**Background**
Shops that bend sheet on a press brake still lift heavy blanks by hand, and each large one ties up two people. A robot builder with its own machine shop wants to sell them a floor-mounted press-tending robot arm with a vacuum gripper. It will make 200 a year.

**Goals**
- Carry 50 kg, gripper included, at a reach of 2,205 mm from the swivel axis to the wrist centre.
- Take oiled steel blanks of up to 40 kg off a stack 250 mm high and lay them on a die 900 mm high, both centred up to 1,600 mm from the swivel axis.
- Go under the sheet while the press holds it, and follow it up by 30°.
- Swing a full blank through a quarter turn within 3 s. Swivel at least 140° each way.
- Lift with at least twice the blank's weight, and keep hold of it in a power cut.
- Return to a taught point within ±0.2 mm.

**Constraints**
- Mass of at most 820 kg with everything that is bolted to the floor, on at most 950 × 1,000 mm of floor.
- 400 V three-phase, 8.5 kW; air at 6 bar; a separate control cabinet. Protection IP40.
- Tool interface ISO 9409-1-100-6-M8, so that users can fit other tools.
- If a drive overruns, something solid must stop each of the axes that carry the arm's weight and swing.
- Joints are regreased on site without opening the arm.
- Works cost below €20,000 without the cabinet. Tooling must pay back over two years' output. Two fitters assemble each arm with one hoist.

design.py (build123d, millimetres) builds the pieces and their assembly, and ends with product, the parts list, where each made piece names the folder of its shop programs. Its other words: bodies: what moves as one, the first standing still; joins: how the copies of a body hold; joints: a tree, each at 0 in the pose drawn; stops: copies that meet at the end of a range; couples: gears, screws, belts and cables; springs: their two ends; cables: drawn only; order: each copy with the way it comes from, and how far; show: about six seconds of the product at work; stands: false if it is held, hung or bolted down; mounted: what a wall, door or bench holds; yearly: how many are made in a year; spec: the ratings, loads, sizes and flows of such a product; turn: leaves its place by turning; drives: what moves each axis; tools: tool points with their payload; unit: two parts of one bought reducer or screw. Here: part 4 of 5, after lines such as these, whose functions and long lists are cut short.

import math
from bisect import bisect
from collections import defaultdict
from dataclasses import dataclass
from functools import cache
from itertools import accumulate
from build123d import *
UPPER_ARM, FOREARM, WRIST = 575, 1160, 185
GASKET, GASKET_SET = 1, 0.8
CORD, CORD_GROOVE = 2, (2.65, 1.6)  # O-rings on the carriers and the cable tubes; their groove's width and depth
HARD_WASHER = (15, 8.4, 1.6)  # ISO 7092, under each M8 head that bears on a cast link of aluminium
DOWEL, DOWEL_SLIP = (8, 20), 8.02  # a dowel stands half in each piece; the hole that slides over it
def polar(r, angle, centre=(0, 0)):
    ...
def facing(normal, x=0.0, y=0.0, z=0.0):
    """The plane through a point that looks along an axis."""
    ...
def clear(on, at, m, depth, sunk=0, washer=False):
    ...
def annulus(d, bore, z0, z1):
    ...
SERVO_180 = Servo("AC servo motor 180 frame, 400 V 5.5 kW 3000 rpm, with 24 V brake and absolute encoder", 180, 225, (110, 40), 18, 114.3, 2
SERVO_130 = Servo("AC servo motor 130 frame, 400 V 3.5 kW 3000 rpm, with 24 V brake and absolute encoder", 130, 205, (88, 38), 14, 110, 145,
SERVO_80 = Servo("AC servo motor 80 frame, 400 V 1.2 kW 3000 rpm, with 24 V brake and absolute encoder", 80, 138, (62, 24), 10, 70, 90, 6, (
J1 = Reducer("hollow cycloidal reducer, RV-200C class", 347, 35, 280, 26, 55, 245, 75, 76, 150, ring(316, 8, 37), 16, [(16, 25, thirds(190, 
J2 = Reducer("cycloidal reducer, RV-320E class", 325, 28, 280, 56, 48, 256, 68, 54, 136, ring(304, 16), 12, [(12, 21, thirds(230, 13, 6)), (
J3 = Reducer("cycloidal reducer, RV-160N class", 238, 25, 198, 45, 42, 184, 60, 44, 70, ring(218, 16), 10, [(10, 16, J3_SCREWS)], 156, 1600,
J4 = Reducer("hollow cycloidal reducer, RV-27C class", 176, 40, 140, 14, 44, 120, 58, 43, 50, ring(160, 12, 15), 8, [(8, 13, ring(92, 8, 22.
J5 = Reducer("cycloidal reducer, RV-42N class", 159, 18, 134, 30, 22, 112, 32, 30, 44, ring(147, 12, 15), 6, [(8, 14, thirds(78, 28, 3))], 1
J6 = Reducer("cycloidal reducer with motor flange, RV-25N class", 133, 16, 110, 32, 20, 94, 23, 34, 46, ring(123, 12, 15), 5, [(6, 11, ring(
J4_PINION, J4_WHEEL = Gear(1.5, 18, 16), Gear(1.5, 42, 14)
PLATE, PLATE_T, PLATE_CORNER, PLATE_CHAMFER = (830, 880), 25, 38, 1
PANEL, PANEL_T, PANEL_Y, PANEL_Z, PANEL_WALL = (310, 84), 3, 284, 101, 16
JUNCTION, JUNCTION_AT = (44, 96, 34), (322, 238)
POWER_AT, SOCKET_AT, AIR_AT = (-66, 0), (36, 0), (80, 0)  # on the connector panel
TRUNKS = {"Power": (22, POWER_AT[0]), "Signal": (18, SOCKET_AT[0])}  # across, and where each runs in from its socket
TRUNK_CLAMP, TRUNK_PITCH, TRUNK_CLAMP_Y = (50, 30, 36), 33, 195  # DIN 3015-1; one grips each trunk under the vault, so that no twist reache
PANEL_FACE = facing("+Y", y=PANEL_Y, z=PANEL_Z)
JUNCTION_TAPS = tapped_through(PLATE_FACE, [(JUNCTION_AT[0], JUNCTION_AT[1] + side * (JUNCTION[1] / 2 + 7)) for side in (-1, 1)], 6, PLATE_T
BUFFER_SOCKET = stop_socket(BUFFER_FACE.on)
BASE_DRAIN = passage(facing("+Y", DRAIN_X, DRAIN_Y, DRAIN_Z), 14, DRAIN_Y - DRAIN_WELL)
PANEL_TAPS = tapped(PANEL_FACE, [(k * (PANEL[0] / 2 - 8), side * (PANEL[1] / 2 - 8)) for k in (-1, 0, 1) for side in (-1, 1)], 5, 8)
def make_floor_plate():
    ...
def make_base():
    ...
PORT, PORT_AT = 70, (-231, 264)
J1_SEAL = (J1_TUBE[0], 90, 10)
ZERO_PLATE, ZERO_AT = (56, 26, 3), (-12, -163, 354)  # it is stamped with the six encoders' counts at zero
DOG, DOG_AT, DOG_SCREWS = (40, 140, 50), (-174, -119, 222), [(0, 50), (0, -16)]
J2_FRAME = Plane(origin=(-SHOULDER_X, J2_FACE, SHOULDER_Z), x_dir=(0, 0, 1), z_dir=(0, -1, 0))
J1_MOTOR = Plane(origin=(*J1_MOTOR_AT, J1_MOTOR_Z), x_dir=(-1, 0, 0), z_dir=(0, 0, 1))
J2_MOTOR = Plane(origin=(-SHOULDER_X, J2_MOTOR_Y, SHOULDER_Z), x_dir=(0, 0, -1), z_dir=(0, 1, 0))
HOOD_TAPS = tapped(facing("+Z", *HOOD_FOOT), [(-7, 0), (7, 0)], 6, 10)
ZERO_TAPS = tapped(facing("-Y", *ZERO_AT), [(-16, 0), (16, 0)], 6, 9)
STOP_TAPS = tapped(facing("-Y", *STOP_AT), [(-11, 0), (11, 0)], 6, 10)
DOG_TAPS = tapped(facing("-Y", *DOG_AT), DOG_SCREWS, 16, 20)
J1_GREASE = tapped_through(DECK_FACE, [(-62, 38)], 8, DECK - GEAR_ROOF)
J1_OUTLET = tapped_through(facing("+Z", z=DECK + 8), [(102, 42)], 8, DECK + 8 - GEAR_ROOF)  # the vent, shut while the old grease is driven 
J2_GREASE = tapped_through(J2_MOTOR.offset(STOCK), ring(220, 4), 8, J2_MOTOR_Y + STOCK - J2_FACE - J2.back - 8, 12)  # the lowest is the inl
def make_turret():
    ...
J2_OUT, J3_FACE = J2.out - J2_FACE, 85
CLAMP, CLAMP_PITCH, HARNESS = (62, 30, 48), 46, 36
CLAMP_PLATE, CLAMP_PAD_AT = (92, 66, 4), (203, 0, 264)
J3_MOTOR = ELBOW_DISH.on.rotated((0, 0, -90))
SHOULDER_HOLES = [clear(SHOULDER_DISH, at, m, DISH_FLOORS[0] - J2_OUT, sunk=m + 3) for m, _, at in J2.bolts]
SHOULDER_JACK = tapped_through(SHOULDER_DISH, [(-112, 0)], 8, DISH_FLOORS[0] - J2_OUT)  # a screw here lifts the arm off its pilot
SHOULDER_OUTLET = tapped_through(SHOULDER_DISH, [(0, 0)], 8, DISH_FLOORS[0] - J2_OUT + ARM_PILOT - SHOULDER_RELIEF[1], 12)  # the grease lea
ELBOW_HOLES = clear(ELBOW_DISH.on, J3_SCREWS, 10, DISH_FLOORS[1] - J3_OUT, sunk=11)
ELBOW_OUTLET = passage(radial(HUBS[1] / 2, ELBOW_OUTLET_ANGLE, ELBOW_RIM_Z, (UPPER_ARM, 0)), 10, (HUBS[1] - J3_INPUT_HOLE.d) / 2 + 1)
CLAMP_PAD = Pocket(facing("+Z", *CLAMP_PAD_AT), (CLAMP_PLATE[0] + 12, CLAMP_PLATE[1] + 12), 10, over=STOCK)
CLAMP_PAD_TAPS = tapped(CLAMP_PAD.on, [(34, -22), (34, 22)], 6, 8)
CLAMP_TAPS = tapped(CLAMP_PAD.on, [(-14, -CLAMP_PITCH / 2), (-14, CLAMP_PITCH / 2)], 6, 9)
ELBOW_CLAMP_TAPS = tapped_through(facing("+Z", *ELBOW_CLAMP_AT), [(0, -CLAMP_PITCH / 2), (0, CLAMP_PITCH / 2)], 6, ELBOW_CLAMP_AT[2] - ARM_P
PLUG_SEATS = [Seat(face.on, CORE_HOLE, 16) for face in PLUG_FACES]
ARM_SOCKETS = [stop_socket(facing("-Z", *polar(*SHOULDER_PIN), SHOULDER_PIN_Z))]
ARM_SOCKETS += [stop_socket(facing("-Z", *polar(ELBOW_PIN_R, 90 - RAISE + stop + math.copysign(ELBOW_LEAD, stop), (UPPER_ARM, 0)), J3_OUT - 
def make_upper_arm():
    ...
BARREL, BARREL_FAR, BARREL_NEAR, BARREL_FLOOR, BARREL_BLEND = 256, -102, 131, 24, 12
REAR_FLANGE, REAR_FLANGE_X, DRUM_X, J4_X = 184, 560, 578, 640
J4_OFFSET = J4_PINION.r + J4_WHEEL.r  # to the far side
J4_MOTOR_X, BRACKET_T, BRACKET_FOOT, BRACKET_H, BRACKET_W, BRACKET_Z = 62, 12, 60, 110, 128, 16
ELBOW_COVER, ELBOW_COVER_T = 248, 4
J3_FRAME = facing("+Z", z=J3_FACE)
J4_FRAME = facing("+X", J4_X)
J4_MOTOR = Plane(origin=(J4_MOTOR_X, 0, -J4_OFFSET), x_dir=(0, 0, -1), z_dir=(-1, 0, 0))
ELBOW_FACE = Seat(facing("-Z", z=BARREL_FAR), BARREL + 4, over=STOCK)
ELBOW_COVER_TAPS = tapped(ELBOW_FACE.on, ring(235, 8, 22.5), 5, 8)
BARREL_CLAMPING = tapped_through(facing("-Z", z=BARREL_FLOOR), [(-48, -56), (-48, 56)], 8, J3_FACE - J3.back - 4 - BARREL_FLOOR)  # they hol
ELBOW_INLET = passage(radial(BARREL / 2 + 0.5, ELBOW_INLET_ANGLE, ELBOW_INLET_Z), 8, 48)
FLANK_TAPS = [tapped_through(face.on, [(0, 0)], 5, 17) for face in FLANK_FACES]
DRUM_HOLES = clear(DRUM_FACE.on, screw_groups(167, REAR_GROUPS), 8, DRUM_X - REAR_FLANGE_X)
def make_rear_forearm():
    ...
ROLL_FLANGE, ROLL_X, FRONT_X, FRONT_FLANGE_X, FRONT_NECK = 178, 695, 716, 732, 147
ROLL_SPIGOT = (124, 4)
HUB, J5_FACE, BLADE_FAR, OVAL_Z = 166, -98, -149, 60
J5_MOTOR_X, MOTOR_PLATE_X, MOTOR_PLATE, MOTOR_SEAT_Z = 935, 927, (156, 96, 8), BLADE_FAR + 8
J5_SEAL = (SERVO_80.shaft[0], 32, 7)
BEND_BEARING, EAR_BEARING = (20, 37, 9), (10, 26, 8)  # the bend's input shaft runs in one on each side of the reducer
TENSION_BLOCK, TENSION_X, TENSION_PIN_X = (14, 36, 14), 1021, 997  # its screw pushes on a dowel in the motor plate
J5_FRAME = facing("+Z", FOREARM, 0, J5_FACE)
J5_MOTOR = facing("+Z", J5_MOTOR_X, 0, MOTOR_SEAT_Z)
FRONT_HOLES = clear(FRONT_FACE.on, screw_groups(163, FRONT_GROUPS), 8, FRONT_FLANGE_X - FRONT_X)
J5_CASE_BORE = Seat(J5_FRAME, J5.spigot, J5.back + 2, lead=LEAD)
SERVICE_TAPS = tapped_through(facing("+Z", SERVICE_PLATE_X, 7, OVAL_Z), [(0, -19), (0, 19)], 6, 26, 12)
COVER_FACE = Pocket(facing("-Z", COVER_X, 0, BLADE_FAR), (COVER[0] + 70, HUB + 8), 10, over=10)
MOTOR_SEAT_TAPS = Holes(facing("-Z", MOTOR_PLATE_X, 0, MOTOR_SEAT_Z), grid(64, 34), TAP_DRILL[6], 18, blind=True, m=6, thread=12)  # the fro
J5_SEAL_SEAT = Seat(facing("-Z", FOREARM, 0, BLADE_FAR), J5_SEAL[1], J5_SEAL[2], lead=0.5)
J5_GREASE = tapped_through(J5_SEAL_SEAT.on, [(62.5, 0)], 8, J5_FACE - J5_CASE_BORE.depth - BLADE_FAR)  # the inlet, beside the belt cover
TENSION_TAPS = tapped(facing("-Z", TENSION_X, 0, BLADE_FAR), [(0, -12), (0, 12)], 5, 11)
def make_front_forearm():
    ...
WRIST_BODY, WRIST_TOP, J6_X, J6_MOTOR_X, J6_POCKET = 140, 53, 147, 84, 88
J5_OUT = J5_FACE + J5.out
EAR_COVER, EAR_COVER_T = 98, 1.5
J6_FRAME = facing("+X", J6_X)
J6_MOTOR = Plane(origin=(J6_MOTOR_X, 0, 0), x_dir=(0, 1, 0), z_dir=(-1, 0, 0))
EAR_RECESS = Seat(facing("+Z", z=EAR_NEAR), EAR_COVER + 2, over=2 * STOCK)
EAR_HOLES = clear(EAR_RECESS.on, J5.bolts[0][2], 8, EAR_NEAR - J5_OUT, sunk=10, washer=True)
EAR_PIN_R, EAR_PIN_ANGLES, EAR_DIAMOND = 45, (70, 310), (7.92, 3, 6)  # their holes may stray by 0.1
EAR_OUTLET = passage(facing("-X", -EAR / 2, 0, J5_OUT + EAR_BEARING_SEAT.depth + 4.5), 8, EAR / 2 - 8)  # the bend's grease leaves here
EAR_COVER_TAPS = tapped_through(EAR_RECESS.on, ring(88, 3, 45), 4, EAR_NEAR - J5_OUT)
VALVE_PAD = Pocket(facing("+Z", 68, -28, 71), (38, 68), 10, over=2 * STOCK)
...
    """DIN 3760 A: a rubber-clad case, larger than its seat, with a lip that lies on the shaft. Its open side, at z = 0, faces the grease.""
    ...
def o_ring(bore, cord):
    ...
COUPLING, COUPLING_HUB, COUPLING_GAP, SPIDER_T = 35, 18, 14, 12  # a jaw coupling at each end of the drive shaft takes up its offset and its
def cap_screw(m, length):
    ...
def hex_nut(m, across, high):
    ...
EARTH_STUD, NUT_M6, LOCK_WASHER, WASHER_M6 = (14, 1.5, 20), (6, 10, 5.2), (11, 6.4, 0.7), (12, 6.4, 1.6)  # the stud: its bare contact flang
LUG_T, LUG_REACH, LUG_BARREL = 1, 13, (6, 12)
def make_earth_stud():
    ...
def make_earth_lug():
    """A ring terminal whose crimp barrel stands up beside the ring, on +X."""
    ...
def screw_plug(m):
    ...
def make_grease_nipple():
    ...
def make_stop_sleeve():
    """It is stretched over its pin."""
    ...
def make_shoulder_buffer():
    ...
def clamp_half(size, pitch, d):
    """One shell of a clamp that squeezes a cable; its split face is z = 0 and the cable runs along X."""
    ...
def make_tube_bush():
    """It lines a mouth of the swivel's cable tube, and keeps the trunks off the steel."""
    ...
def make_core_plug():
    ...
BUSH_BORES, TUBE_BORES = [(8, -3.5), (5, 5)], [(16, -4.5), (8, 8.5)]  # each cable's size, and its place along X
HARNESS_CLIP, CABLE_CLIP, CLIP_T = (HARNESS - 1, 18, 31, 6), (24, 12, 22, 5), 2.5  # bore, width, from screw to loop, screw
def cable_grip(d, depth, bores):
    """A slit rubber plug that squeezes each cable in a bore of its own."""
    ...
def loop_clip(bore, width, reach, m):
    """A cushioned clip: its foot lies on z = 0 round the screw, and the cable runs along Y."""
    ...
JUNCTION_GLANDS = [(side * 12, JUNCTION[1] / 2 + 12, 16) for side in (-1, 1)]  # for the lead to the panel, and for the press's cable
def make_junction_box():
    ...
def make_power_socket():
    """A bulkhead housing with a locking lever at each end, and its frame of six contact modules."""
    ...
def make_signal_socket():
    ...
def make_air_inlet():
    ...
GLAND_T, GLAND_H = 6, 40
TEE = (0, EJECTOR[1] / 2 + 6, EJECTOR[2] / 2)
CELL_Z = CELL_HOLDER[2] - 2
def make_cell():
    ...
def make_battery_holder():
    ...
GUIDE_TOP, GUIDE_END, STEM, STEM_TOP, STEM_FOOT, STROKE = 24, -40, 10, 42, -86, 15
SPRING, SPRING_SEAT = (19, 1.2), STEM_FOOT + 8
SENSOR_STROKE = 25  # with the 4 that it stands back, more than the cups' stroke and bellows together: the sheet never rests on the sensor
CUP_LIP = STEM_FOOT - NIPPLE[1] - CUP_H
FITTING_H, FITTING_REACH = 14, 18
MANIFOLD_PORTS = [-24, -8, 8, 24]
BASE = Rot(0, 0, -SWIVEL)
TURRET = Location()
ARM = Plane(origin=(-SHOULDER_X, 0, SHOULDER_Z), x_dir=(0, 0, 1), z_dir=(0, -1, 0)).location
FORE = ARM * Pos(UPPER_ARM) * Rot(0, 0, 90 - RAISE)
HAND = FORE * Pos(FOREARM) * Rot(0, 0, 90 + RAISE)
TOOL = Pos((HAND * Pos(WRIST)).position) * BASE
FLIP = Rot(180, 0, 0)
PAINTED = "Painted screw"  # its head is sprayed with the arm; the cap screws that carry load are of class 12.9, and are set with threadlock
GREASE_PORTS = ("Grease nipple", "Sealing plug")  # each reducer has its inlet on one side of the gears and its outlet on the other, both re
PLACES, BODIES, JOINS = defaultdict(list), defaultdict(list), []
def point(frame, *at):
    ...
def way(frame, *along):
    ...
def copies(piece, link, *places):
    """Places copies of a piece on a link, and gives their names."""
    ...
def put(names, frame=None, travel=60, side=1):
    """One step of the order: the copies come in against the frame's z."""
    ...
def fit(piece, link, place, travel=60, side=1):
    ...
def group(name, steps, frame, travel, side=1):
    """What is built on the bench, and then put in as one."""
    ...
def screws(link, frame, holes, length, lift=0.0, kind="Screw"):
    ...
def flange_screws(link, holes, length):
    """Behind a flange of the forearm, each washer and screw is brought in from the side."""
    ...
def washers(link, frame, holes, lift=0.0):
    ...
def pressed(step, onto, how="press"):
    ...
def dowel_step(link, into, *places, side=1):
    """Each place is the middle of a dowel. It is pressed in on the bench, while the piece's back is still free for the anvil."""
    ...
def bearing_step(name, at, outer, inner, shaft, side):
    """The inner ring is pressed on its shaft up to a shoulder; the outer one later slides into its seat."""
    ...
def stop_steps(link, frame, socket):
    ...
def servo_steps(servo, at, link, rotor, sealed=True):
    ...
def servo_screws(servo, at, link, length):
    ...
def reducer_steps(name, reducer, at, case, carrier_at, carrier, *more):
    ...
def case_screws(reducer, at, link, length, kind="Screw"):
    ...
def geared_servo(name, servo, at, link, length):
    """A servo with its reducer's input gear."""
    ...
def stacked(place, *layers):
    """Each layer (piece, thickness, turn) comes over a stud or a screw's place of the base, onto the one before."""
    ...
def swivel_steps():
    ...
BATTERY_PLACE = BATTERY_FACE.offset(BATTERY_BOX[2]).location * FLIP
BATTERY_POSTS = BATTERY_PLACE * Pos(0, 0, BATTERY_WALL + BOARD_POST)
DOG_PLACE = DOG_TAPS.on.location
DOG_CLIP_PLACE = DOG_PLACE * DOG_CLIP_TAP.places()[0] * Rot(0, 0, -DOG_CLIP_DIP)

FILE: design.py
def base_fitting_steps():
    panel = BASE * PANEL_FACE.location * Pos(0, 0, GASKET_SET)
    front = panel * Pos(0, 0, PANEL_T)
    stud, lock, nut = panel * Pos(*EARTH_AT) * FLIP, ("Lock washer M6", LOCK_WASHER[2], 0), ("Nut M6", NUT_M6[2], 0)
    wired = [put(copies("Connector panel", "base", panel)), pressed(fit("Earth stud", "base", stud, 10), "Connector panel-1", "weld"),
             fit("Power socket", "base", front * Pos(*POWER_AT), 40), screws("base", front, clear(TOP, around([POWER_AT], POWER_SCREWS), 4, 0), 8, 4),
             fit("Signal socket", "base", front * Pos(*SOCKET_AT), 40), screws("base", front, clear(TOP, around([SOCKET_AT], SOCKET_SCREWS), 4, 0), 8, 3),
             fit("Air inlet", "base", front * Pos(*AIR_AT), 25), fit("Lock nut M16", "base", panel * Pos(*AIR_AT) * FLIP, 20),
             *stacked(stud * Pos(0, 0, EARTH_STUD[1]), ("Earth lug", LUG_T, 120), lock, nut, ("Earth lug", LUG_T, 60), ("Earth lug", LUG_T, -90), ("Washer M6", WASHER_M6[2], 0), lock, nut),
             pressed(fit("Panel grommet", "base", front * Pos(*GROMMET_AT), 20), "Connector panel-1")]
    box, posts = BATTERY_PLACE, BATTERY_POSTS
    battery = [put(copies("Battery box", "turret", box)), fit("Battery board", "turret", posts * Pos(*BOARD_AT)), fit("Battery holder", "turret", posts * Pos(*CELL_AT)),
               put(copies("Tapping screw", "turret", *[posts * Pos(x, y, BOARD_T) for x, y in around([BOARD_AT], BOARD_HOLES) + around([CELL_AT], CELL_SCREWS)]), posts, 50),
               pressed(fit("Encoder battery", "turret", posts * Pos(*CELL_AT, CELL_Z)), "Battery holder-1", "clamp")]
    hood = HOOD_TAPS.on.location
    clipped = [put(copies("Cable hood", "turret", hood)), fit("Trunk clip", "turret", hood * HOOD_CLIP_TAP.places()[0] * Rot(0, 0, 90), 30),
               screws("turret", hood, HOOD_CLIP_TAP, 8, CLIP_T, "Button screw")]
    return [fit("Panel gasket", "base", panel * Pos(0, 0, -0.9)), *group("connector panel", wired, panel, 40), screws("base", BASE, PANEL_TAPS, 12, GASKET_SET + PANEL_T),
            fit("Junction box", "base", BASE * Pos(*JUNCTION_AT, PLATE_T)), screws("base", BASE, JUNCTION_TAPS, 16, 4),
            *stop_steps("base", BASE, BUFFER_SOCKET), fit("Drain plug", "base", BASE * BASE_DRAIN.places()[0], 20),
            fit("Stop dog", "turret", DOG_PLACE), screws("turret", TURRET, DOG_TAPS, 70, DOG[2]),
            fit("Harness clip", "turret", DOG_CLIP_PLACE, 30), screws("turret", DOG_PLACE, DOG_CLIP_TAP, 12, CLIP_T),
            fit("Shoulder buffer", "turret", STOP_TAPS.on.location), screws("turret", TURRET, STOP_TAPS, 20, 10),
            fit("Zero plate", "turret", ZERO_TAPS.on.location), screws("turret", TURRET, ZERO_TAPS, 12, ZERO_PLATE[2], "Button screw"),
            *group("cable hood", clipped, hood, 150), screws("turret", TURRET, HOOD_TAPS, 12, HOOD_T),
            fit("Grease nipple", "turret", J1_GREASE.places()[0], 20), fit("Sealing plug", "turret", J1_OUTLET.places(-2)[0], 20),
            *[fit(piece, "turret", place, 20) for piece, place in zip(GREASE_PORTS + 2 * GREASE_PORTS[1:], J2_GREASE.places())],
            *group("battery box", battery, box, 30, -1), screws("turret", box, BOX_HOLES, 50)]


def clamp_steps(frame, taps, lift):
    split = frame * taps.on.location * Pos(taps.at[0][0], 0, lift + CLAMP[2] / 2)
    return [put(copies("Clamp shell", "upper arm", split * FLIP), split), fit("Clamp shell", "upper arm", split), screws("upper arm", frame, taps, 60, lift + CLAMP[2])]


def shoulder_steps():
    at, motor = J2_FRAME.location, J2_MOTOR.location
    arm = [put(copies("Upper arm", "upper arm", ARM)), pressed(put(copies("Core plug", "upper arm", *[ARM * seat.on.location for seat in PLUG_SEATS]), ARM, 30, -1), "Upper arm-1")]
    arm += [step for socket in ARM_SOCKETS for step in stop_steps("upper arm", ARM, socket)]
    return [*group("shoulder reducer", reducer_steps("Shoulder", J2, at, "turret", at, "upper arm"), at, 120), case_screws(J2, at, "turret", 50),
            *group("shoulder motor", geared_servo("Shoulder", SERVO_180, motor, "turret", 35), motor, 260), servo_screws(SERVO_180, motor, "turret", 40),
            *group("upper arm", arm, ARM, 80), *[screws("upper arm", ARM, holes, 40, kind=PAINTED) for holes in SHOULDER_HOLES],
            *[fit("Sealing plug", "upper arm", ARM * holes.places()[0], 20) for holes in (SHOULDER_JACK, SHOULDER_OUTLET)],
            fit("Outlet plug", "upper arm", ARM * ELBOW_OUTLET.places()[0], 20),
            fit("Clamp plate", "upper arm", ARM * CLAMP_PAD.on.location), screws("upper arm", ARM, CLAMP_PAD_TAPS, 12, CLAMP_PLATE[2]),
            *clamp_steps(ARM, CLAMP_TAPS, CLAMP_PLATE[2]),
            fit("Harness holder", "upper arm", ARM * ELBOW_CLAMP_TAPS.on.location), *clamp_steps(ARM, ELBOW_CLAMP_TAPS, HOLDER_T)]


def elbow_steps():
    at, motor = FORE * J3_FRAME.location, ARM * J3_MOTOR.location
    reducer = reducer_steps("Elbow", J3, at, "rear forearm", ARM * Pos(UPPER_ARM, 0, J3_FACE), "upper arm")
    elbow = [put(copies("Rear forearm", "rear forearm", FORE)), *group("elbow reducer", reducer, at, 120), case_screws(J3, at, "rear forearm", 45),
             *[fit("Sealing plug", "rear forearm", FORE * place, 20) for place in BARREL_CLAMPING.places()], fit("Grease nipple", "rear forearm", FORE * ELBOW_INLET.places()[0], 20),
             *[screws("rear forearm", FORE, taps, 10, kind="Painted button screw") for taps in FLANK_TAPS]]
    return [*group("elbow", elbow, FORE, 60, -1), screws("upper arm", ARM, ELBOW_HOLES, 40, kind=PAINTED),
            *group("elbow motor", geared_servo("Elbow", SERVO_130, motor, "upper arm", 30), motor, 170), servo_screws(SERVO_130, motor, "upper arm", 30)]


def along_forearm(x, z=0.0):
    """On a line along the forearm, looking to the wrist."""
    return FORE * facing("+X", x, 0, z).location


def pinion_steps():
    """The roll pinion with its two bearings, set apart by a spacer and held by a circlip."""
    rotor, width = "roll rotor", PINION_BEARING[2]
    front, rear, clip = (along_forearm(J4_FLOOR_X - back, -J4_OFFSET) for back in (width, PINION_STACK, PINION_STACK + CIRCLIP[1]))
    return [put(copies("Roll pinion", rotor, along_forearm(J4_GEAR_X, -J4_OFFSET) * Rot(0, 0, 90 + 180 / J4_PINION.teeth))),
            bearing_step("Pinion bearing", front, "rear forearm", rotor, "Roll pinion-1", -1), fit("Pinion spacer", rotor, rear * Pos(0, 0, width), 60, -1),
            bearing_step("Pinion bearing", rear, "rear forearm", rotor, "Roll pinion-1", -1), pressed(fit("Circlip", rotor, clip, 40, -1), "Roll pinion-1", "snap")]


def drive_shaft_steps():
    """From the pinion back toward the motor; the last spider is plugged into the motor's hub as the drum goes on."""
    rotor, steps = "roll rotor", []
    pinion_gap, motor_gap = (J4_MOTOR.location * Pos(0, 0, J4_MOTOR_X - x) for x in (J4_GEAR_X - PINION_SHAFT, J4_MOTOR_X + SERVO_80.shaft[1] + COUPLING_GAP))
    for gap, shaft, turn in ((FORE * pinion_gap, "Roll pinion-1", 0), (FORE * motor_gap, "Drive shaft-1", 90)):
        steps += [pressed(fit("Coupling hub", rotor, gap * Pos(0, 0, -COUPLING_HUB) * Rot(0, 0, turn), 40), shaft, "clamp"),
                  fit("Coupling spider", rotor, gap * Pos(0, 0, (COUPLING_GAP - SPIDER_T) / 2), 20)]
        if not turn:
            steps += [pressed(fit("Coupling hub", rotor, gap * Pos(0, 0, COUPLING_GAP + COUPLING_HUB) * FLIP * Rot(0, 0, 90), 20, -1), "Drive shaft-1", "clamp"),
                      fit("Drive shaft", rotor, along_forearm(DRIVE_SHAFT_X, -J4_OFFSET), 40, -1)]
    return steps


def roll_steps():
    link, rotor, output = "rear forearm", "roll rotor", "front forearm"
    at, motor, housing, roll = FORE * J4_FRAME.location, FORE * J4_MOTOR.location, along_forearm(DRUM_X), along_forearm(ROLL_X)
    mounted = [*servo_steps(SERVO_80, motor, link, rotor, False), put(copies("Motor bracket", link, FORE), motor, 45, -1), servo_screws(SERVO_80, motor, link, 20),
               pressed(fit("Motor hub", rotor, motor * FLIP * Pos(0, 0, SERVO_80.shaft[1] - COUPLING_HUB), 30), "Servo 80 rotor-1", "clamp")]
    sun = copies("Roll input sleeve", "roll input", at * Rot(0, 0, -90)) + copies("Roll input bearing", output, at * Pos(0, 0, 2.5 - J4.back))
    reducer = [*reducer_steps("Roll", J4, at, link, at, output, *sun),
               pressed(fit("Roll centre gear", "roll input", along_forearm(J4_GEAR_X + 1) * Rot(0, 0, -90), 30, -1), "Roll input sleeve-1"),
               bearing_step("Centre bearing", along_forearm(J4_FLOOR_X - CENTRE_BEARING[2]), link, "roll input", "Roll input sleeve-1", -1)]
    mouth = roll * Pos(0, 0, ROLL_T + ROLL_SPIGOT[1] + J4_TUBE_HEAD[1])
    tube = [put(copies("Roll cable tube", output, mouth * FLIP)), fit("Roll tube O-ring", output, mouth * FLIP * Pos(0, 0, J4_TUBE_GROOVE_Z + CORD_GROOVE[0] / 2), 170)]
    keepers = [{"put": copies("Keeper washer", link, housing * place), "path": [way(housing, math.copysign(9, x), 0, 0.5), way(housing, 0, 0, 60)]}
               for place, (x, _) in zip(KEEPER_TAPS.places(), KEEPER_TAPS.at)]
    drum_steps = [put(copies("Roll drum", link, housing)), dowel_step(link, "Roll drum-1", housing * DRUM_REAR_DOWEL.places()[0])]
    pinned = [put(copies("Roll flange", output, roll)), dowel_step(output, "Roll flange-1", roll * ROLL_DOWEL.places(-ROLL_T)[0], side=-1)]
    steps = [*drum_steps, pressed(fit("Roll shaft seal", link, along_forearm(J4_SEAL_X) * FLIP, 70, -1), "Roll drum-1"),
             *group("roll pinion", pinion_steps(), housing, 130), *keepers, screws(link, housing, KEEPER_TAPS, 10, KEEPER[2], "Button screw"),
             pressed(fit("Pinion shaft seal", link, housing * PINION_SEAL_SEAT.on.location * Pos(0, 0, -PINION_SEAL[2]), 40), "Roll drum-1"),
             *group("roll reducer", reducer, at, 60), case_screws(J4, at, link, 55, PAINTED),
             *group("roll flange", pinned, roll, 60), screws(output, roll, ROLL_HOLES, 25),
             *group("roll tube", tube, roll, 180), screws(output, roll, ROLL_TUBE_TAPS, 10, J4_TUBE_HEAD[1]), pressed(fit("Tube grip", output, mouth, 20), "Roll cable tube-1"),
             *drive_shaft_steps(), *[fit(piece, link, housing * holes.places(-sunk)[0], 20) for piece, holes, sunk in zip(GREASE_PORTS, DRUM_GREASE, (0, DRUM_PLUG_RECESS.depth))]]
    lid = FORE * ELBOW_FACE.on.location * Pos(0, 0, GASKET_SET)
    return [{"group": "roll motor", "steps": mounted}, {"put": ["@roll motor"], "path": [way(FORE, -4, 0, -2), way(FORE, 0, 0, -140)]}, screws(link, FORE, BRACKET_HOLES, 20),
            fit("Cable clip", link, CLIP_PLACE, 120), screws(link, FORE, BRACKET_CLIP_TAP, 12, CLIP_T, "Button screw"),
            *group("roll drum", steps, housing, 520), *flange_screws(link, DRUM_HOLES, 35),
            fit("Elbow gasket", link, lid * Pos(0, 0, -0.9)), fit("Elbow cover", link, lid), screws(link, lid, clear(TOP, ELBOW_COVER_TAPS.at, 5, 0), 12, ELBOW_COVER_T, "Button screw"),
            fit("Harness gland", link, GLAND_PLACE), screws(link, GLAND_PLACE, clear(TOP, GLAND_SCREWS, 5, 0), 10, GLAND_T)]


CLIP_PLACE = FORE * BRACKET_CLIP_TAP.places()[0] * Rot(0, 0, 90)
GLAND_PLACE = FORE * facing("-Z", *GLAND_AT, BARREL_FAR - GASKET_SET - ELBOW_COVER_T).location
PULLEY_Z = MOTOR_SEAT_Z - SERVO_80.shaft[1]
SERVICE = FORE * Pos(0, 0, OVAL_Z + SERVICE_PLATE.t)
VALVES = HAND * Pos(0, 0, VALVE_PAD.on.origin.Z + VALVE_PLATE.t)
BEND_MOTOR = FORE * J5_MOTOR.location * Rot(0, 0, -90)
BUSH_PLACES = [SERVICE * Pos(*at) * Rot(0, 0, turn) for at, turn in zip(BUSHES_AT, (90, -90))] + [VALVES * Pos(*WRIST_BUSH_AT)]

def bend_steps():
    link, shaft, jack_length = "front forearm", "Bend input shaft-1", 35
    at, motor, plate = FORE * J5_FRAME.location, BEND_MOTOR, FORE * Pos(MOTOR_PLATE_X, 0, MOTOR_SEAT_Z)
    reducer = [*reducer_steps("Bend", J5, at, link, HAND * Pos(0, 0, J5_FACE), "wrist", *copies("Bend input shaft", "bend input", at)),
               bearing_step("Pulley bearing", at * Pos(0, 0, -J5_CASE_BORE.depth - BEND_BEARING[2]), link, "bend input", shaft, -1),
               bearing_step("Ear bearing", at * Pos(0, 0, J5.out), "wrist", "bend input", shaft, 1)]
    pinned = [put(copies("Motor plate", link, plate)), dowel_step(link, "Motor plate-1", plate * MOTOR_PLATE_DOWEL.places(-DOWEL[1] / 2)[0], side=-1)]
    drive = [*servo_steps(SERVO_80, motor, link, "bend rotor", False), *group("motor plate", pinned, plate, 45, -1), servo_screws(SERVO_80, motor, link, 16)]
    pulleys = [("Pulley", FORE * Pos(J5_MOTOR_X, 0, PULLEY_Z) * Rot(0, 0, -90), "bend rotor"), ("Plain pulley", FORE * Pos(FOREARM, 0, PULLEY_Z), "bend input")]
    cover, jack = FORE * COVER_FACE.on.location * Pos(0, 0, GASKET_SET), FORE * TENSION_TAPS.on.location
    steps = [put(copies("Front forearm", link, FORE)), *group("bend reducer", reducer, at, 260), case_screws(J5, at, link, 30, PAINTED),
             pressed(fit("Bend shaft seal", link, FORE * J5_SEAL_SEAT.on.location * Pos(0, 0, -J5_SEAL[2]), 50), "Front forearm-1"),
             fit("Bend key", "bend input", at * BEND_KEY_AT, 20), fit("Grease nipple", link, FORE * J5_GREASE.places()[0], 20),
             # the plate's screws are drawn tight once the jack screw has tensioned the belt
             *group("bend motor", drive, motor, 180, -1), washers(link, FORE, MOTOR_SEAT_TAPS, MOTOR_PLATE[2]), screws(link, FORE, MOTOR_SEAT_TAPS, 20, MOTOR_PLATE[2] + WASHER_M6[2]),
             fit("Tension block", link, jack, 30), screws(link, jack, TENSION_HOLES, 25), fit("Nut M6", link, jack * JACK_TAP.places()[0], 10),
             screws(link, jack, JACK_TAP, jack_length, TENSION_PIN_X + DOWEL[0] / 2 + jack_length - TENSION_X - TENSION_BLOCK[0] / 2, "Jack screw")]
    for piece, place, turning in pulleys:
        steps += [fit(piece, turning, place, 30, -1), screws(turning, place, clear(facing("-Z", z=-3), [(0, 0)], 6, 0), 16, kind="Button screw")]
    steps += [{"put": copies("Belt", link, FORE * Pos((J5_MOTOR_X + FOREARM) / 2, 0, PULLEY_Z + 1)), "in_place": "wound"},
              fit("Belt gasket", link, cover * Pos(0, 0, -0.9)), fit("Belt cover", link, cover), screws(link, cover, COVER_HOLES, 14)]
    valves = SERVICE * Pos(*VALVE_AT)
    return [*group("front forearm", steps, along_forearm(FRONT_X), 40), *flange_screws(link, FRONT_HOLES, 30), screws(link, along_forearm(ROLL_X), LOBE_HOLES, 40, kind=PAINTED),
            fit("Service plate", link, FORE * Pos(0, 0, OVAL_Z)), screws(link, FORE, SERVICE_TAPS, 12, SERVICE_PLATE.t, "Button screw"),
            pressed(put(copies("Cable bush", link, *BUSH_PLACES[:2]), SERVICE, 20), "Service plate-1"),
            fit("Valve block", link, valves), screws(link, valves, clear(TOP, VALVE_SCREWS, 4, 0), 30, VALVE[2] - BLOCK_SUNK)]


def wrist_steps():
    link = "wrist"
    at, motor = HAND * J6_FRAME.location, HAND * J6_MOTOR.location
    reducer = reducer_steps("Turn", J6, at, link, TOOL * Pos(0, 0, WRIST - J6_X) * FLIP, "gripper")
    pins = [HAND * Rot(0, 0, angle) * Pos(EAR_PIN_R, 0, J5_OUT + DOWEL[1] / 2) * FLIP for angle in EAR_PIN_ANGLES]
    ear = [put(copies("Wrist body", link, HAND)), pressed(put(copies("Diamond pin 8x20", link, *pins), pins[0], 30), "Wrist body-1"),
           fit("Wave spring", link, HAND * Pos(0, 0, J5_OUT + EAR_BEARING[2]), 20, -1)]  # grease keeps it in its seat meanwhile
    pinned = [put(copies("Tool flange", "gripper", TOOL)), dowel_step("gripper", "Tool flange-1", TOOL * TOOL_DOWEL.places(-2)[0])]
    steps = [*group("wrist body", ear, HAND, 30), washers(link, HAND, EAR_HOLES), screws(link, HAND, EAR_HOLES, 25, HARD_WASHER[2]),
             fit("Sealing plug", link, HAND * EAR_OUTLET.places()[0], 12),
             fit("Wrist cover", link, HAND * EAR_RECESS.on.location, 140), screws(link, HAND, EAR_COVER_TAPS, 8, EAR_COVER_T, "Button screw"),
             *group("turn reducer", reducer, at, 90), case_screws(J6, at, link, 25, PAINTED), fit("Grease nipple", link, at * J6_GREASE.places()[0], 30),
             *group("turn motor", geared_servo("Turn", SERVO_80, motor, link, 25), motor, 250), servo_screws(SERVO_80, motor, link, 20),
             fit("Valve plate", link, HAND * Pos(0, 0, VALVE_PAD.on.origin.Z)), screws(link, HAND, VALVE_PAD_TAPS, 10, VALVE_PLATE.t),
             pressed(fit("Cable bush", link, BUSH_PLACES[2], 20), "Valve plate-1")]
    for x, y in EJECTORS_AT:
        ejector = VALVES * Pos(x, y)
        steps += [put(copies("Ejector", link, ejector) + copies("Ejector port", link, ejector * facing("-Y", 0, -EJECTOR[1] / 2, EJECTOR[2] / 2).location), ejector),
                  screws(link, ejector, clear(TOP, EJECTOR_SCREWS, 4, 0), 30, EJECTOR[2] - BLOCK_SUNK)]
    switch = VALVES * Pos(*SWITCH_AT)
    return steps + [fit("Pressure switch", link, switch), screws(link, switch, clear(TOP, SWITCH_SCREWS, 4, 0), 25, SWITCH[2] - BLOCK_SUNK),
                    *group("tool flange", pinned, TOOL, 30, -1), screws("gripper", TOOL, TOOL_HOLES, 16), fit("Sealing plug", "gripper", TOOL * TOOL_OUTLET.places()[0], 20)]


STEMS = [TOOL * Pos(side * CUP_X, y, BAR_Z) * Rot(0, 0, turn) for y, turn in zip(BAR_YS, (90, -90, 90, -90)) for side in (-1, 1)] + [TOOL * Pos(0, SENSOR_Y, BAR_Z) * Rot(0, 0, 180)]
MANIFOLDS = [TOOL * Rot(0, 0, turn) * Pos(0, MANIFOLD_Y, -SPACER_LENGTH) for turn in (180, 0)]
STEM_PARTS = [("Plunger guide", "Plunger", "Plunger spring", STROKE)] * (len(STEMS) - 1) + [("Sensor guide", "Sensor plunger", "Sensor spring", SENSOR_STROKE)]
SLIDES = []  # each stem's name, place, stroke and three copies


def gripper_steps():
    link, plate = "gripper", TOOL * Pos(0, 0, -SPACER_LENGTH)
    steps = [put(copies("Gripper plate", link, plate))]
    for side in (-1, 1):
        rail = TOOL * Pos(side * RAIL_X, 0, RAIL_Z)
        spots = [(y, Rot(0, 0, 0)) for _, y in GRIPPER_RAIL_HOLES.at[1:3]] + [(y, FLIP) for y in (*BAR_YS, SENSOR_Y)]
        loaded = [put(copies("Rail", link, rail * Rot(90, 0, 0)))]
        for y, turn in sorted(spots, key=lambda spot: spot[0]):
            loaded += [put(copies("Slot nut", link, rail * Pos(0, y) * turn * Pos(0, 0, RAIL / 2 - RAIL_LIP)), rail * Rot(-90, 0, 0), RAIL_LENGTH)]
        for turn in (90, -90):
            loaded += [pressed(fit("Rail cap", link, rail * Rot(turn, 0, 0) * Pos(0, 0, RAIL_LENGTH / 2), 20), loaded[0]["put"][0])]
        steps += group(f"rail {'left' if side < 0 else 'right'}", loaded, rail, 30, -1)
    steps += [screws(link, plate, GRIPPER_RAIL_HOLES, 20)]
    for piece, y in [("Cross bar", y) for y in BAR_YS] + [("Sensor bar", SENSOR_Y)]:
        steps += [fit(piece, link, TOOL * Pos(0, y, BAR_Z), 30, -1), screws(link, TOOL * Pos(0, y, BAR_Z), BAR_HOLES, 20)]
    for k, (at, (guide, plunger, spring, stroke)) in enumerate(zip(STEMS, STEM_PARTS), 1):
        stem, foot = f"stem {k}", at * Pos(0, 0, STEM_FOOT)
        unit = copies(guide, link, at) + copies(plunger, stem, at) + copies(spring, link, at * Pos(0, 0, SPRING_SEAT))
        SLIDES.append((stem, at, stroke, unit))
        steps += [put(unit, at, 60, -1), fit("Lock nut M16", link, at * Pos(0, 0, BAR[2]))]
        if at is STEMS[-1]:
            steps += [fit("Sheet sensor", stem, foot, 20, -1)]
        else:
            cup = copies("Cup nipple", stem, foot) + copies("Suction cup", stem, at * Pos(0, 0, CUP_LIP))
            steps += [fit("Elbow fitting", stem, at * Pos(0, 0, STEM_TOP), 20), put(cup, at, 20, -1)]
    steps += [put(copies("Manifold", link, *MANIFOLDS), TOOL, 40), screws(link, plate, MANIFOLD_TAPS, 25, MANIFOLD[2] - 5)]
    return [fit("Tool spacer", link, TOOL, 30, -1), screws(link, TOOL, SPACER_HOLES, 25), *group("gripper", steps, TOOL, 90, -1), screws(link, plate, GRIPPER_HOLES, 20)]


BODIES["base"] = []
ORDER = [step for steps in (swivel_steps, base_fitting_steps, shoulder_steps, elbow_steps, roll_steps, bend_steps, wrist_steps, gripper_steps) for step in steps()]


# ---------------------------------------------------------------- cables and hoses
SLEEVE, POWER, SIGNAL, HOSE, CLEAR_HOSE, EARTH = "#b4b5ae rubber", "#b5622c rubber", "#33302c rubber", "#1f2022 rubber", "#c4c4bc rubber", "#8fa832 rubber"
COIL_R, COIL_HOSE = 19, 6


def on(link, frame, *corners):
    return [(link, (frame * Pos(*at)).position) for at in corners]


def eased(corners):
    """(link, point, heading) along a line whose corners are rounded as widely as its legs allow."""
    legs = [b - a for (_, a), (_, b) in zip(corners, corners[1:])]
    bites = [0, *(math.tan(math.radians(a.get_angle(b)) / 2) for a, b in zip(legs, legs[1:])), 0]
    room = [leg.length / max(a + b, 0.01) for leg, a, b in zip(legs, bites, bites[1:])]
    path = [(*corners[0], legs[0].normalized())]
    for k, (link, at) in enumerate(corners[1:-1], 1):
        r, bite, before, after = min(room[k - 1:k + 1]), bites[k], legs[k - 1].normalized(), legs[k].normalized()
        crown = [(link, at + (after - before).normalized() * r * (math.hypot(1, bite) - 1), (before + after).normalized())] if bite > 0.4 else []
        path += [(link, at - before * r * bite, before), *crown, (link, at + after * r * bite, after)]
    path.append((*corners[-1], legs[-1].normalized()))
    return [spot for spot, following in zip(path, path[1:]) if (following[1] - spot[1]).length > 2] + path[-1:]


def coiled(before, corners, after, pitch, phase):
    """The same for a hose that is wound round a line, four points to a turn, between two free ends. pitch is given by link."""
    path = eased(corners)
    line = Edge.make_spline([at for _, at, _ in path], [heading for *_, heading in path])
    run, out, spots = 0.0, Vector(0, -1, 0), []
    while run < line.length:
        centre, ahead = line @ (run / line.length), line % (run / line.length)
        out = (out - ahead * out.dot(ahead)).normalized()
        spoke = out.rotate(Axis((0, 0, 0), ahead), 90 * len(spots) + phase)
        link = min(path, key=lambda spot: (spot[1] - centre).length)[0]
        spots.append((link, centre + spoke * COIL_R, (ahead.cross(spoke) * 2 * math.pi * COIL_R + ahead * pitch[link]).normalized()))
        run += pitch[link] / 4
    (first_link, first, coming), (last_link, last, going) = spots[0], spots[-1]
    return [*eased([*before, (first_link, first - coming * COIL_R), (first_link, first)]), *spots[1:-1], *eased([(last_link, last), (last_link, last + going * COIL_R), *after])]


def cable(d, finish, path):
    return {"d": d, "finish": finish, "through": [[link, [round(v, 2) for v in at], [round(v, 4) for v in heading]] for link, at, heading in path]}


def lead(d, finish, *legs):
    return cable(d, finish, eased([corner for leg in legs for corner in leg]))


def plug(link, motor, servo, which, straight):
    """The last, straight stretch into a motor's power (0) or encoder (1) plug."""
    x, y, z = plug_spots(servo)[which][2]
    return on(link, motor, (x + straight, y, z), (x, y, z))


def turret(*corners):
    return on("turret", TURRET, *corners)


def upper(*corners):
    return on("upper arm", ARM, *corners)


def rear(*corners):
    return on("rear forearm", FORE, *corners)


def front(*corners):
    return on("front forearm", FORE, *corners)


def hand(*corners):
    return on("wrist", HAND, *corners)


def tool(*corners):
    return on("gripper", TOOL, *corners)


def trunk(d, start, loop, low, high):
    """From the connector panel through its clamp, round a slack loop in the vault, and up the swivel's tube into the sleeve."""
    (x, y), z = loop, low[2]
    straight = [(start, at, PANEL_Z) for at in (PANEL_Y - 14, TRUNK_CLAMP_Y + TRUNK_CLAMP[1] / 2, TRUNK_CLAMP_Y - TRUNK_CLAMP[1] / 2, 130)]
    return lead(d, SLEEVE, on("base", BASE, *straight, (x, 30, z + 20), (x, y, z), (low[0], y, z), low), turret((*high, ARCH_AT[1] + 4)))


def from_lug(k, straight):
    """Out of an earth lug's barrel."""
    return on("base", PLACES["Earth lug"][k], (LUG_REACH, 0, LUG_BARREL[1] / 2), (LUG_REACH, 0, LUG_BARREL[1] + straight))


def arch(angle):
    (x, z), (u, w) = polar(ARCH, angle, ARCH_AT), polar(1, angle + 90)
    return "turret", Vector(x, 0, z), Vector(u, 0, w)


def from_gland(x, y):
    """From the harness's end in its gland, through the elbow cover at x, y."""
    return rear((x, y, BARREL_FAR - ELBOW_COVER_T - GLAND_H / 2))


def through_clamp(taps, lift):
    x, y, z = taps.on.origin + (taps.at[0][0], 0, lift + CLAMP[2] / 2)
    return upper((x - 70, y, z), (x - CLAMP[1] / 2, y, z), (x + CLAMP[1] / 2, y, z), (x + (158 if y else 70), y, z))


def through_bush(link, k, bore, *heights):
    """Along one of the two bores of a cable bush."""
    return on(link, BUSH_PLACES[k], *[(BUSH_BORES[bore][1], 0, z) for z in heights])


def cup_hose(k):
    at = STEMS[k]
    x, y, _ = (TOOL.inverse() * at).position
    side, inner = math.copysign(1, y), abs(y) < CUP_PITCH
    port, start = math.copysign(MANIFOLD_PORTS[3 if inner else 2], x), MANIFOLD_Y + MANIFOLD[1] / 2 + 13
    mouth = [(FITTING_REACH + straight, 0, STEM_TOP + FITTING_H) for straight in (46 if inner else 24, -6)]
    return lead(COIL_HOSE, CLEAR_HOSE, tool((port, side * start, HOSE_Z), (port, side * (start + 32), HOSE_Z)), on(f"stem {k + 1}", at, *mouth))


def vacuum_line(k):
    """From an ejector down the wrist, and as one strand of the twin coil to a manifold."""
    x, y, side = EJECTORS_AT[k][0], EJECTORS_AT[k][1] - EJECTOR[1] / 2 - 6, 1 - 2 * k
    down = on("wrist", VALVES, (x, y, EJECTOR[2] / 2 + 7), (x, y, 48 - 6 * k), (50, y + 8 * k, 48 - 6 * k))
    lead_in = [(-132, 4 - MANIFOLD_Y, HOSE_Z)] if k else [(-92, MANIFOLD_Y - 50, HOSE_Z + 8), (-84, MANIFOLD_Y, HOSE_Z)]
    inlet = tool(*lead_in, (-MANIFOLD[0] / 2 - 13, side * MANIFOLD_Y, HOSE_Z))
    return cable(COIL_HOSE, HOSE, coiled(down, TWIN_COIL, inlet, {"wrist": 44, "gripper": 13}, 90 + 180 * k))


(_, LOOM_Y), (_, AIR_Y) = TUBE_BORES
BREAKOUT, FORK = (-212, 0, 398), (790, LOOM_Y, 0)  # in the turret and in the front forearm
PORT_CLIP = DOG_CLIP_PLACE * Pos(HARNESS_CLIP[2], 0, HARNESS_CLIP[0] / 2 + CLIP_T)
CLIP_Y, CLIP_Z = point(FORE.inverse() * CLIP_PLACE, CABLE_CLIP[2], 0, CABLE_CLIP[0] / 2 + CLIP_T)[1:]
HOSE_Z = MANIFOLD[2] / 2 - SPACER_LENGTH
J1_FORK, ARM_FORK = (-80, 234, 553), (420, -94, 252)
AIR_COIL = front((1018, -4, 104), (1060, -10, 116), (1116, -12, 136))
TWIN_COIL = hand((90, -30, 116), (130, -14, 116)) + tool((26, -116, 16), (186, -172, -108), (246, -88, -108), (130, -56, -104), (0, -82, -104), (-106, -104, -110), (-122, -34, -112))
TEE_TOPS, TEE_ENDS = ([(x, y + TEE[1] + along, TEE[2] + up) for x, y in EJECTORS_AT] for along, up in ((0, 19), (19, 0)))
VALVE_Z = OVAL_Z + SERVICE_PLATE.t + VALVE[2] / 2

# Supply, from the control cabinet, which is left out, to the connector panel. The power socket has 18 phase and 12 brake contacts and earth, the signal socket 52 contacts:
#   400 V three-phase from six servo drives: swivel 8 A (24 A peak), shoulder 12 A (36 A peak), elbow 8 A (24 A peak), and roll, bend and turn 3 A (9 A peak) each;
#     the power trunk has 4 mm2 cores for the shoulder, 2.5 for swivel and elbow, 1 for the wrist, and the earth core, which ends in a lug on the panel's stud.
#   24 V 6 A from the cabinet's brake relays: one pair to each motor's brake, in that motor's power cable.
#   5 V 0.2 A, a serial pair and a screen from each drive to its encoder, in the signal trunk (30 contacts); the battery board on the turret gives the six encoders 3.6 V when the cabinet is off.
#   24 V 1 A from the I/O board, in the signal trunk: three outputs to the valve block and two to each ejector (stop sucking, blow off), and inputs from the two vacuum switches,
#     the pressure switch and the sheet sensor (13 contacts).
#   Air at 6 bar, 8 mm. The two-channel stop circuit in the cabinet is of category 1: the drives brake the arm on its path, then their torque goes off and the brakes drop.
#     In a power cut the cabinet's buffer of 12 kJ lets them do the same. In both cases the ejectors' check valves keep the vacuum.
#   The press's cable enters the terminal box on the floor plate by its second gland. Ready, ram up, sheet pinched, cycle start, 24 V, 0 V and a screen go on to the cabinet
#     by 7 contacts of the signal socket, which leaves 2 spare.
#   The cabinet holds the fuses of all these; the encoder's cell has its own, on the battery board.
CABLES = [
    # each trunk is free for 1,000 between its clamp and the hood's clip, so the swivel twists it by 160 degrees a metre
    trunk(*TRUNKS["Power"], (-165, -150), (-12, 0, 60), (-1, 0)),
    trunk(*TRUNKS["Signal"], (150, -150), (11, 0, 60), (19, 0)),
    trunk(8, AIR_AT[0], (175, -175), (3, 18, 42), (10, 15)),
    cable(TRUNK_SLEEVE, SLEEVE, [arch(angle) for angle in range(0, 151, 30)]),  # the three in one sleeve, under the hood to the breakout
    # earth: from the panel's stud to the power socket, to the base, and into the end of the power trunk's jacket
    lead(4, EARTH, from_lug(1, 44), on("base", BASE, (POWER_AT[0] + 40, 228, PANEL_Z + 18), (POWER_AT[0] + 40, PANEL_Y - 16, PANEL_Z + 8))),
    lead(4, EARTH, from_lug(2, 110), from_lug(0, 20)[::-1]),
    lead(4, EARTH, from_lug(3, 16), on("base", BASE, (SOCKET_AT[0], 248, PANEL_Z - 36), (POWER_AT[0], 232, PANEL_Z - 24), (POWER_AT[0], PANEL_Y - 16, PANEL_Z - 8))),
    # from the terminal box through the panel's grommet to the signal socket
    lead(8, SIGNAL, on("base", BASE * Pos(*JUNCTION_AT, PLATE_T) * Pos(*JUNCTION_GLANDS[0]), (0, 0, 0), (0, 50, 0)),
         on("base", BASE, (GROMMET_AT[0], PANEL_Y + 64, PANEL_Z), (GROMMET_AT[0], PANEL_Y + 10, PANEL_Z), (GROMMET_AT[0], 222, PANEL_Z), (SOCKET_AT[0] + 14, 220, PANEL_Z - 18), (SOCKET_AT[0] + 10, PANEL_Y - 18, PANEL_Z - 10))),
    # swivel and shoulder motors, out of the turret's far window
    lead(22, SLEEVE, turret((-204, 10, 412), (-196, 135, 418), (-191, 234, 422), J1_FORK)),
    lead(11, POWER, turret(J1_FORK), plug("turret", J1_MOTOR.location, SERVO_130, 0, 24)),
    lead(6, SIGNAL, turret(J1_FORK), plug("turret", J1_MOTOR.location, SERVO_130, 1, 24)),
    lead(14, POWER, turret((-206, 10, 400), (-228, 150, 420), (-241, 233, 432), (-250, 233, 260)), plug("turret", J2_MOTOR.location, SERVO_180, 0, 66)),
    lead(7, SIGNAL, turret((-208, -6, 400), (-246, 150, 420), (-281, 295, 438), (-290, 295, 250)), plug("turret", J2_MOTOR.location, SERVO_180, 1, 44)),
    # encoder battery
    lead(6, SIGNAL, on("turret", BATTERY_POSTS, (*BOARD_AT, BOARD_T), (*BOARD_AT, 120)), turret(BREAKOUT)),
    *[lead(1.5, colour, on("turret", BATTERY_POSTS, (x, CELL_AT[1] - CELL_HOLDER[1] / 2, 11), (x, BOARD_AT[1] + CELL_PLUG[1], 11), (x, BOARD_AT[1] + CELL_PLUG[1], BOARD_T)))
      for x, colour in ((CELL_PLUG[0], "red rubber"), (CELL_PLUG[0] + 2, HOSE))],
    # the arm's harness, which holds the cables of the last four axes and the air line; it hangs free for 600 at the shoulder, where it
    # bends no tighter than 3.5 diameters, and for 1,350 at the elbow.
    # Leaning back past -80, the forearm carries that slack loop along on its smooth crown, and it bends no tighter than three diameters.
    lead(HARNESS, SLEEVE, turret(BREAKOUT, (PORT_AT[0], 0, PORT_AT[1])), on("turret", PORT_CLIP, *[(0, along, 0) for along in (36, -14, -102)]), turret((-378, -370, 276)),
         upper((20, -6, 305)), through_clamp(CLAMP_TAPS, CLAMP_PLATE[2]), upper((380, -72, 278)), through_clamp(ELBOW_CLAMP_TAPS, HOLDER_T), upper((677, -317, 32)),
         rear((-294, -177, -395), (-165, -74, -582)), on("rear forearm", GLAND_PLACE, (0, 0, 288), (0, 0, GLAND_H), (0, 0, GLAND_H / 2))),
    lead(11, POWER, upper(ARM_FORK, (466, -122, 250)), plug("upper arm", ARM * J3_MOTOR.location, SERVO_130, 0, 62)),
    lead(6, SIGNAL, upper(ARM_FORK, (478, -120, 262)), plug("upper arm", ARM * J3_MOTOR.location, SERVO_130, 1, 32)),
    # from the gland to the roll motor, and through the roll joint's tube
    lead(8, POWER, from_gland(-10, -55), rear((4, -56, 10), (8, 56, 10), (10, 54, -90)), plug("rear forearm", FORE * J4_MOTOR.location, SERVO_80, 0, 31)),
    lead(5, SIGNAL, from_gland(-19, -58), rear((-20, -56, 6), (-20, 68, 6), (-24, 68, -96)), plug("rear forearm", FORE * J4_MOTOR.location, SERVO_80, 1, 22)),
    lead(16, SIGNAL, from_gland(-5, -68), rear((-29, CLIP_Y, CLIP_Z - 4), (30, CLIP_Y, CLIP_Z - 4), (110, CLIP_Y, CLIP_Z - 4), (330, -8, 0), (540, LOOM_Y, 0), (J4_TUBE_X, LOOM_Y, 0)),
         front((FRONT_X + 12, LOOM_Y, 0), FORK)),
    lead(8, HOSE, from_gland(-17, -73), rear((-43, CLIP_Y, CLIP_Z + 8), (30, CLIP_Y, CLIP_Z + 8), (110, CLIP_Y, CLIP_Z + 8), (330, 7, 6), (540, AIR_Y, 0), (J4_TUBE_X, AIR_Y, 0)),
         front((FRONT_X + 12, AIR_Y, 0), (790, AIR_Y, 0), (828, -2, 24)), through_bush("front forearm", 0, 0, -40, VALVE[2] / 2), front((902, -2, VALVE_Z))),
    lead(8, POWER, front(FORK, (830, -44, -22)), plug("front forearm", BEND_MOTOR, SERVO_80, 0, 30)),
    lead(5, SIGNAL, front(FORK, (840, -48, 6)), plug("front forearm", BEND_MOTOR, SERVO_80, 1, 20)),
    lead(5, SIGNAL, front(FORK, (846, 7, 16)), through_bush("front forearm", 0, 1, -48, 2, VALVE[2] / 2 + 9), front((VALVE_AT[0] - VALVE[0] / 2, 7, VALVE_Z + 9))),
    # out of the oval and across the bend joint: each arches high over the valve plate's rim, gripped at both ends, and goes down through the plate beside the axis
    lead(8, HOSE, front(FORK, (850, 20, 6), (905, 20, 30)), through_bush("front forearm", 1, 0, -34, -4, 140), through_bush("wrist", 2, 0, 129, -2, -29), hand((24, 76, 46)),
         plug("wrist", HAND * J6_MOTOR.location, SERVO_80, 0, 62)),
    lead(5, HOSE, front(FORK, (850, -16, 12), (905, -16, 34), (966, 10, 34)), through_bush("front forearm", 1, 1, -30, -4, 125), through_bush("wrist", 2, 1, 114, 4, -31), hand((31, 84, 44)),
         plug("wrist", HAND * J6_MOTOR.location, SERVO_80, 1, 56)),
    lead(5, HOSE, front((VALVE_AT[0] + VALVE[0] / 2, 4, 87), (1014, 2, 102), (1116, -12, 136)),
         on("wrist", VALVES, (6, 20, 104), (SWITCH_AT[0], 8, 104), (SWITCH_AT[0], 4, 14), (SWITCH_AT[0], SWITCH_AT[1] + SWITCH[1] / 2, 14))),
    # The ejectors and the sheet sensor plug into the distributor under the pressure switch
    *[lead(3, HOSE, on("wrist", VALVES, (SWITCH_AT[0] - 10, SWITCH_AT[1], SWITCH[2]), (SWITCH_AT[0] - 10, SWITCH_AT[1], 48), (x, y, 48), (x, y, EJECTOR[2] + 4))) for x, y in EJECTORS_AT],
    # air: from the shut-off valve to one ejector's tee, on to the other's, and on to the pressure switch
    cable(COIL_HOSE, HOSE, coiled(front((1002, -14, VALVE_Z)), AIR_COIL, on("wrist", VALVES, (*TEE_TOPS[1][:2], 56), TEE_TOPS[1]), {"front forearm": 29}, 220)),
    lead(COIL_HOSE, HOSE, on("wrist", VALVES, TEE_ENDS[1], *[(x, y + 24, z) for x, y, z in TEE_ENDS[::-1]], TEE_ENDS[0])),
    lead(COIL_HOSE, HOSE, on("wrist", VALVES, TEE_TOPS[0], (*TEE_TOPS[0][:2], 64), (*SWITCH_AT, 64), (*SWITCH_AT, SWITCH[2] + 13))),
    # gripper
    vacuum_line(0), vacuum_line(1), *[cup_hose(k) for k in range(len(STEMS) - 1)],
    lead(3.5, HOSE, on("wrist", VALVES, (SWITCH_AT[0] + 10, SWITCH_AT[1], SWITCH[2]), (SWITCH_AT[0] + 10, SWITCH_AT[1], 42)), TWIN_COIL,
         tool((-76, -20, HOSE_Z + 16), (-70, SENSOR_Y, HOSE_Z), (0, SENSOR_Y, HOSE_Z)), on(f"stem {len(STEMS)}", STEMS[-1], (0, 0, STEM_TOP), (0, 0, STEM_FOOT + 8))),  # down the stem to the sensor
]


def placed(piece, shape):
    return [place * shape for place in PLACES[piece]]


if __name__ == "__main__":
    assembly = Compound(children=[
        *placed("Swivel centre gear", make_swivel_wheel()),  # Swivel centre gear
        *placed("Swivel cable tube", make_swivel_tube()),  # Swivel cable tube
        *placed("Turret", make_turret()),  # Turret
        *placed("Base", make_base()),  # Base
        *placed("Swivel pinion", make_swivel_pinion()),  # Swivel pinion

        *placed("End washer", make_end_washer()),  # End washer
        *placed("Floor plate", make_floor_plate()),  # Floor plate
        *placed("Connector panel", make_connector_panel()),  # Connector panel
        *placed("Battery box", make_battery_box()),  # Battery box
        *placed("Battery board", make_battery_board()),  # Battery board
        *placed("Panel gasket", make_panel_gasket()),  # Panel gasket
        *placed("Stop dog", make_stop_dog()),  # Stop dog
        *placed("Stop pin", make_stop_pin()),  # Stop pin
        *placed("Zero plate", make_zero_plate()),  # Zero plate
        *placed("Cable hood", make_cable_hood()),  # Cable hood
        *placed("Upper arm", make_upper_arm()),  # Upper arm
        *placed("Clamp plate", make_clamp_plate()),  # Clamp plate
        *placed("Rear forearm", make_rear_forearm()),  # Rear forearm
        *placed("Motor bracket", make_motor_bracket()),  # Motor bracket
        *placed("Roll centre gear", make_roll_wheel()),  # Roll centre gear
        *placed("Roll drum", make_roll_drum()),  # Roll drum
        *placed("Roll pinion", make_roll_pinion()),  # Roll pinion
        *placed("Roll flange", make_roll_flange()),  # Roll flange
        *placed("Roll cable tube", make_roll_tube()),  # Roll cable tube
        *placed("Drive shaft", make_drive_shaft()),  # Drive shaft
        *placed("Elbow gasket", make_elbow_gasket()),  # Elbow gasket
        *placed("Elbow cover", make_elbow_cover()),  # Elbow cover
        *placed("Harness holder", make_harness_holder()),  # Harness holder
        *placed("Motor plate", make_motor_plate()),  # Motor plate
        *placed("Tension block", make_tension_block()),  # Tension block
        *placed("Front forearm", make_front_forearm()),  # Front forearm
        *placed("Belt gasket", make_belt_gasket()),  # Belt gasket
        *placed("Belt cover", make_belt_cover()),  # Belt cover
        *placed("Service plate", make_service_plate()),  # Service plate
        *placed("Wrist body", make_wrist_body()),  # Wrist body
        *placed("Wrist cover", make_wrist_cover()),  # Wrist cover
        *placed("Valve plate", make_valve_plate()),  # Valve plate
        *placed("Tool flange", make_tool_flange()),  # Tool flange
        *placed("Gripper plate", make_gripper_plate()),  # Gripper plate
        *placed("Rail", make_rail()),  # Rail
        *placed("Cross bar", make_cross_bar()),  # Cross bar
        *placed("Sensor bar", make_sensor_bar()),  # Sensor bar
        *placed("Tool spacer", make_tool_spacer()),  # Tool spacer
        *placed("Swivel input sleeve", make_swivel_input()),  # Swivel input sleeve
        *placed("Swivel case", reducer_case(J1)),  # Swivel case
        *placed("Swivel carrier", reducer_carrier(J1)),  # Swivel carrier
        *placed("Swivel main bearing", reducer_bearing(J1)),  # Swivel main bearing
        *placed("Swivel O-ring", o_ring(groove(J1)[0], J1.cord)),  # Swivel O-ring
        *placed("Swivel face ring", o_ring(J1.face_ring, CORD)),  # Swivel face ring
        *placed("Sun bearing outer ring", bearing_ring(SUN_BEARING, True)),  # Sun bearing outer ring
        *placed("Sun bearing inner ring", bearing_ring(SUN_BEARING, False)),  # Sun bearing inner ring
        *placed("Tube bush", make_tube_bush()),  # Tube bush
        *placed("Power clamp shell", clamp_half(TRUNK_CLAMP, TRUNK_PITCH, TRUNKS["Power"][0])),  # Power clamp shell
        *placed("Signal clamp shell", clamp_half(TRUNK_CLAMP, TRUNK_PITCH, TRUNKS["Signal"][0])),  # Signal clamp shell
        *placed("Trunk clip", loop_clip(*TRUNK_CLIP)),  # Trunk clip
        *placed("Earth stud", make_earth_stud()),  # Earth stud
        *placed("Earth lug", make_earth_lug()),  # Earth lug
        *placed("Lock washer M6", annulus(*LOCK_WASHER[:2], 0, LOCK_WASHER[2])),  # Lock washer M6
        *placed("Tube bearing outer ring", bearing_ring(TUBE_BEARING, True)),  # Tube bearing outer ring
        *placed("Tube bearing inner ring", bearing_ring(TUBE_BEARING, False)),  # Tube bearing inner ring
        *placed("Tube O-ring", o_ring(TUBE_RING, CORD)),  # Tube O-ring
        *placed("Servo 130 housing", servo_housing(SERVO_130)),  # Servo 130 housing
        *placed("Servo 130 stator", servo_stator(SERVO_130)),  # Servo 130 stator
        *placed("Servo 130 brake", servo_brake(SERVO_130)),  # Servo 130 brake
        *placed("Servo 130 encoder", servo_encoder(SERVO_130)),  # Servo 130 encoder
        *placed("Servo 130 power plug", servo_plug(SERVO_130, 0)),  # Servo 130 power plug
        *placed("Servo 130 encoder plug", servo_plug(SERVO_130, 1)),  # Servo 130 encoder plug
        *placed("Servo 130 bearing", servo_bearing(SERVO_130)),  # Servo 130 bearing
        *placed("Servo 130 rotor", servo_rotor(SERVO_130)),  # Servo 130 rotor
        *placed("Servo 130 O-ring", o_ring(SERVO_130.pilot + 3.5, 1.5)),  # Servo 130 O-ring
        *placed("Floor anchor", cap_screw(20, PLATE_T + 3)),  # Floor anchor
        *placed("Swivel shaft seal", shaft_seal(J1_SEAL)),  # Swivel shaft seal
        *placed("Power socket", make_power_socket()),  # Power socket
        *placed("Signal socket", make_signal_socket()),  # Signal socket
        *placed("Panel grommet", cable_grip(GROMMET, PANEL_T, [(8, 0)])),  # Panel grommet
        *placed("Air inlet", make_air_inlet()),  # Air inlet
        *placed("Lock nut M16", hex_nut(16, 24, 8)),  # Lock nut M16
        *placed("Nut M6", hex_nut(*NUT_M6)),  # Nut M6
        *placed("Battery holder", make_battery_holder()),  # Battery holder
        *placed("Encoder battery", make_cell()),  # Encoder battery
        *placed("Junction box", make_junction_box()),  # Junction box
        *placed("Stop sleeve", make_stop_sleeve()),  # Stop sleeve
        *placed("Drain plug", screw_plug(BASE_DRAIN.m)),  # Drain plug
        *placed("Harness clip", loop_clip(*HARNESS_CLIP)),  # Harness clip
        *placed("Shoulder buffer", make_shoulder_buffer()),  # Shoulder buffer
        *placed("Grease nipple", make_grease_nipple()),  # Grease nipple
        *placed("Sealing plug", screw_plug(8)),  # Sealing plug
        *placed("Outlet plug", screw_plug(ELBOW_OUTLET.m)),  # Outlet plug
        *placed("Core plug", make_core_plug()),  # Core plug
        *placed("Shoulder case", reducer_case(J2)),  # Shoulder case
        *placed("Shoulder carrier", reducer_carrier(J2)),  # Shoulder carrier
        *placed("Shoulder main bearing", reducer_bearing(J2)),  # Shoulder main bearing
        *placed("Shoulder O-ring", o_ring(groove(J2)[0], J2.cord)),  # Shoulder O-ring
        *placed("Shoulder face ring", o_ring(J2.face_ring, CORD)),  # Shoulder face ring
        *placed("Servo 180 housing", servo_housing(SERVO_180)),  # Servo 180 housing
        *placed("Servo 180 stator", servo_stator(SERVO_180)),  # Servo 180 stator
        *placed("Servo 180 brake", servo_brake(SERVO_180)),  # Servo 180 brake
        *placed("Servo 180 encoder", servo_encoder(SERVO_180)),  # Servo 180 encoder
        *placed("Servo 180 power plug", servo_plug(SERVO_180, 0)),  # Servo 180 power plug
        *placed("Servo 180 encoder plug", servo_plug(SERVO_180, 1)),  # Servo 180 encoder plug
        *placed("Servo 180 bearing", servo_bearing(SERVO_180)),  # Servo 180 bearing
        *placed("Servo 180 rotor", servo_rotor(SERVO_180)),  # Servo 180 rotor
        *placed("Servo 180 O-ring", o_ring(SERVO_180.pilot + 3.5, 1.5)),  # Servo 180 O-ring
        *placed("Shoulder input gear", input_gear(J2, SERVO_180, J2_STEM)),  # Shoulder input gear
        *placed("Clamp shell", clamp_half(CLAMP, CLAMP_PITCH, HARNESS)),  # Clamp shell
        *placed("Elbow case", reducer_case(J3)),  # Elbow case
        *placed("Elbow carrier", reducer_carrier(J3)),  # Elbow carrier
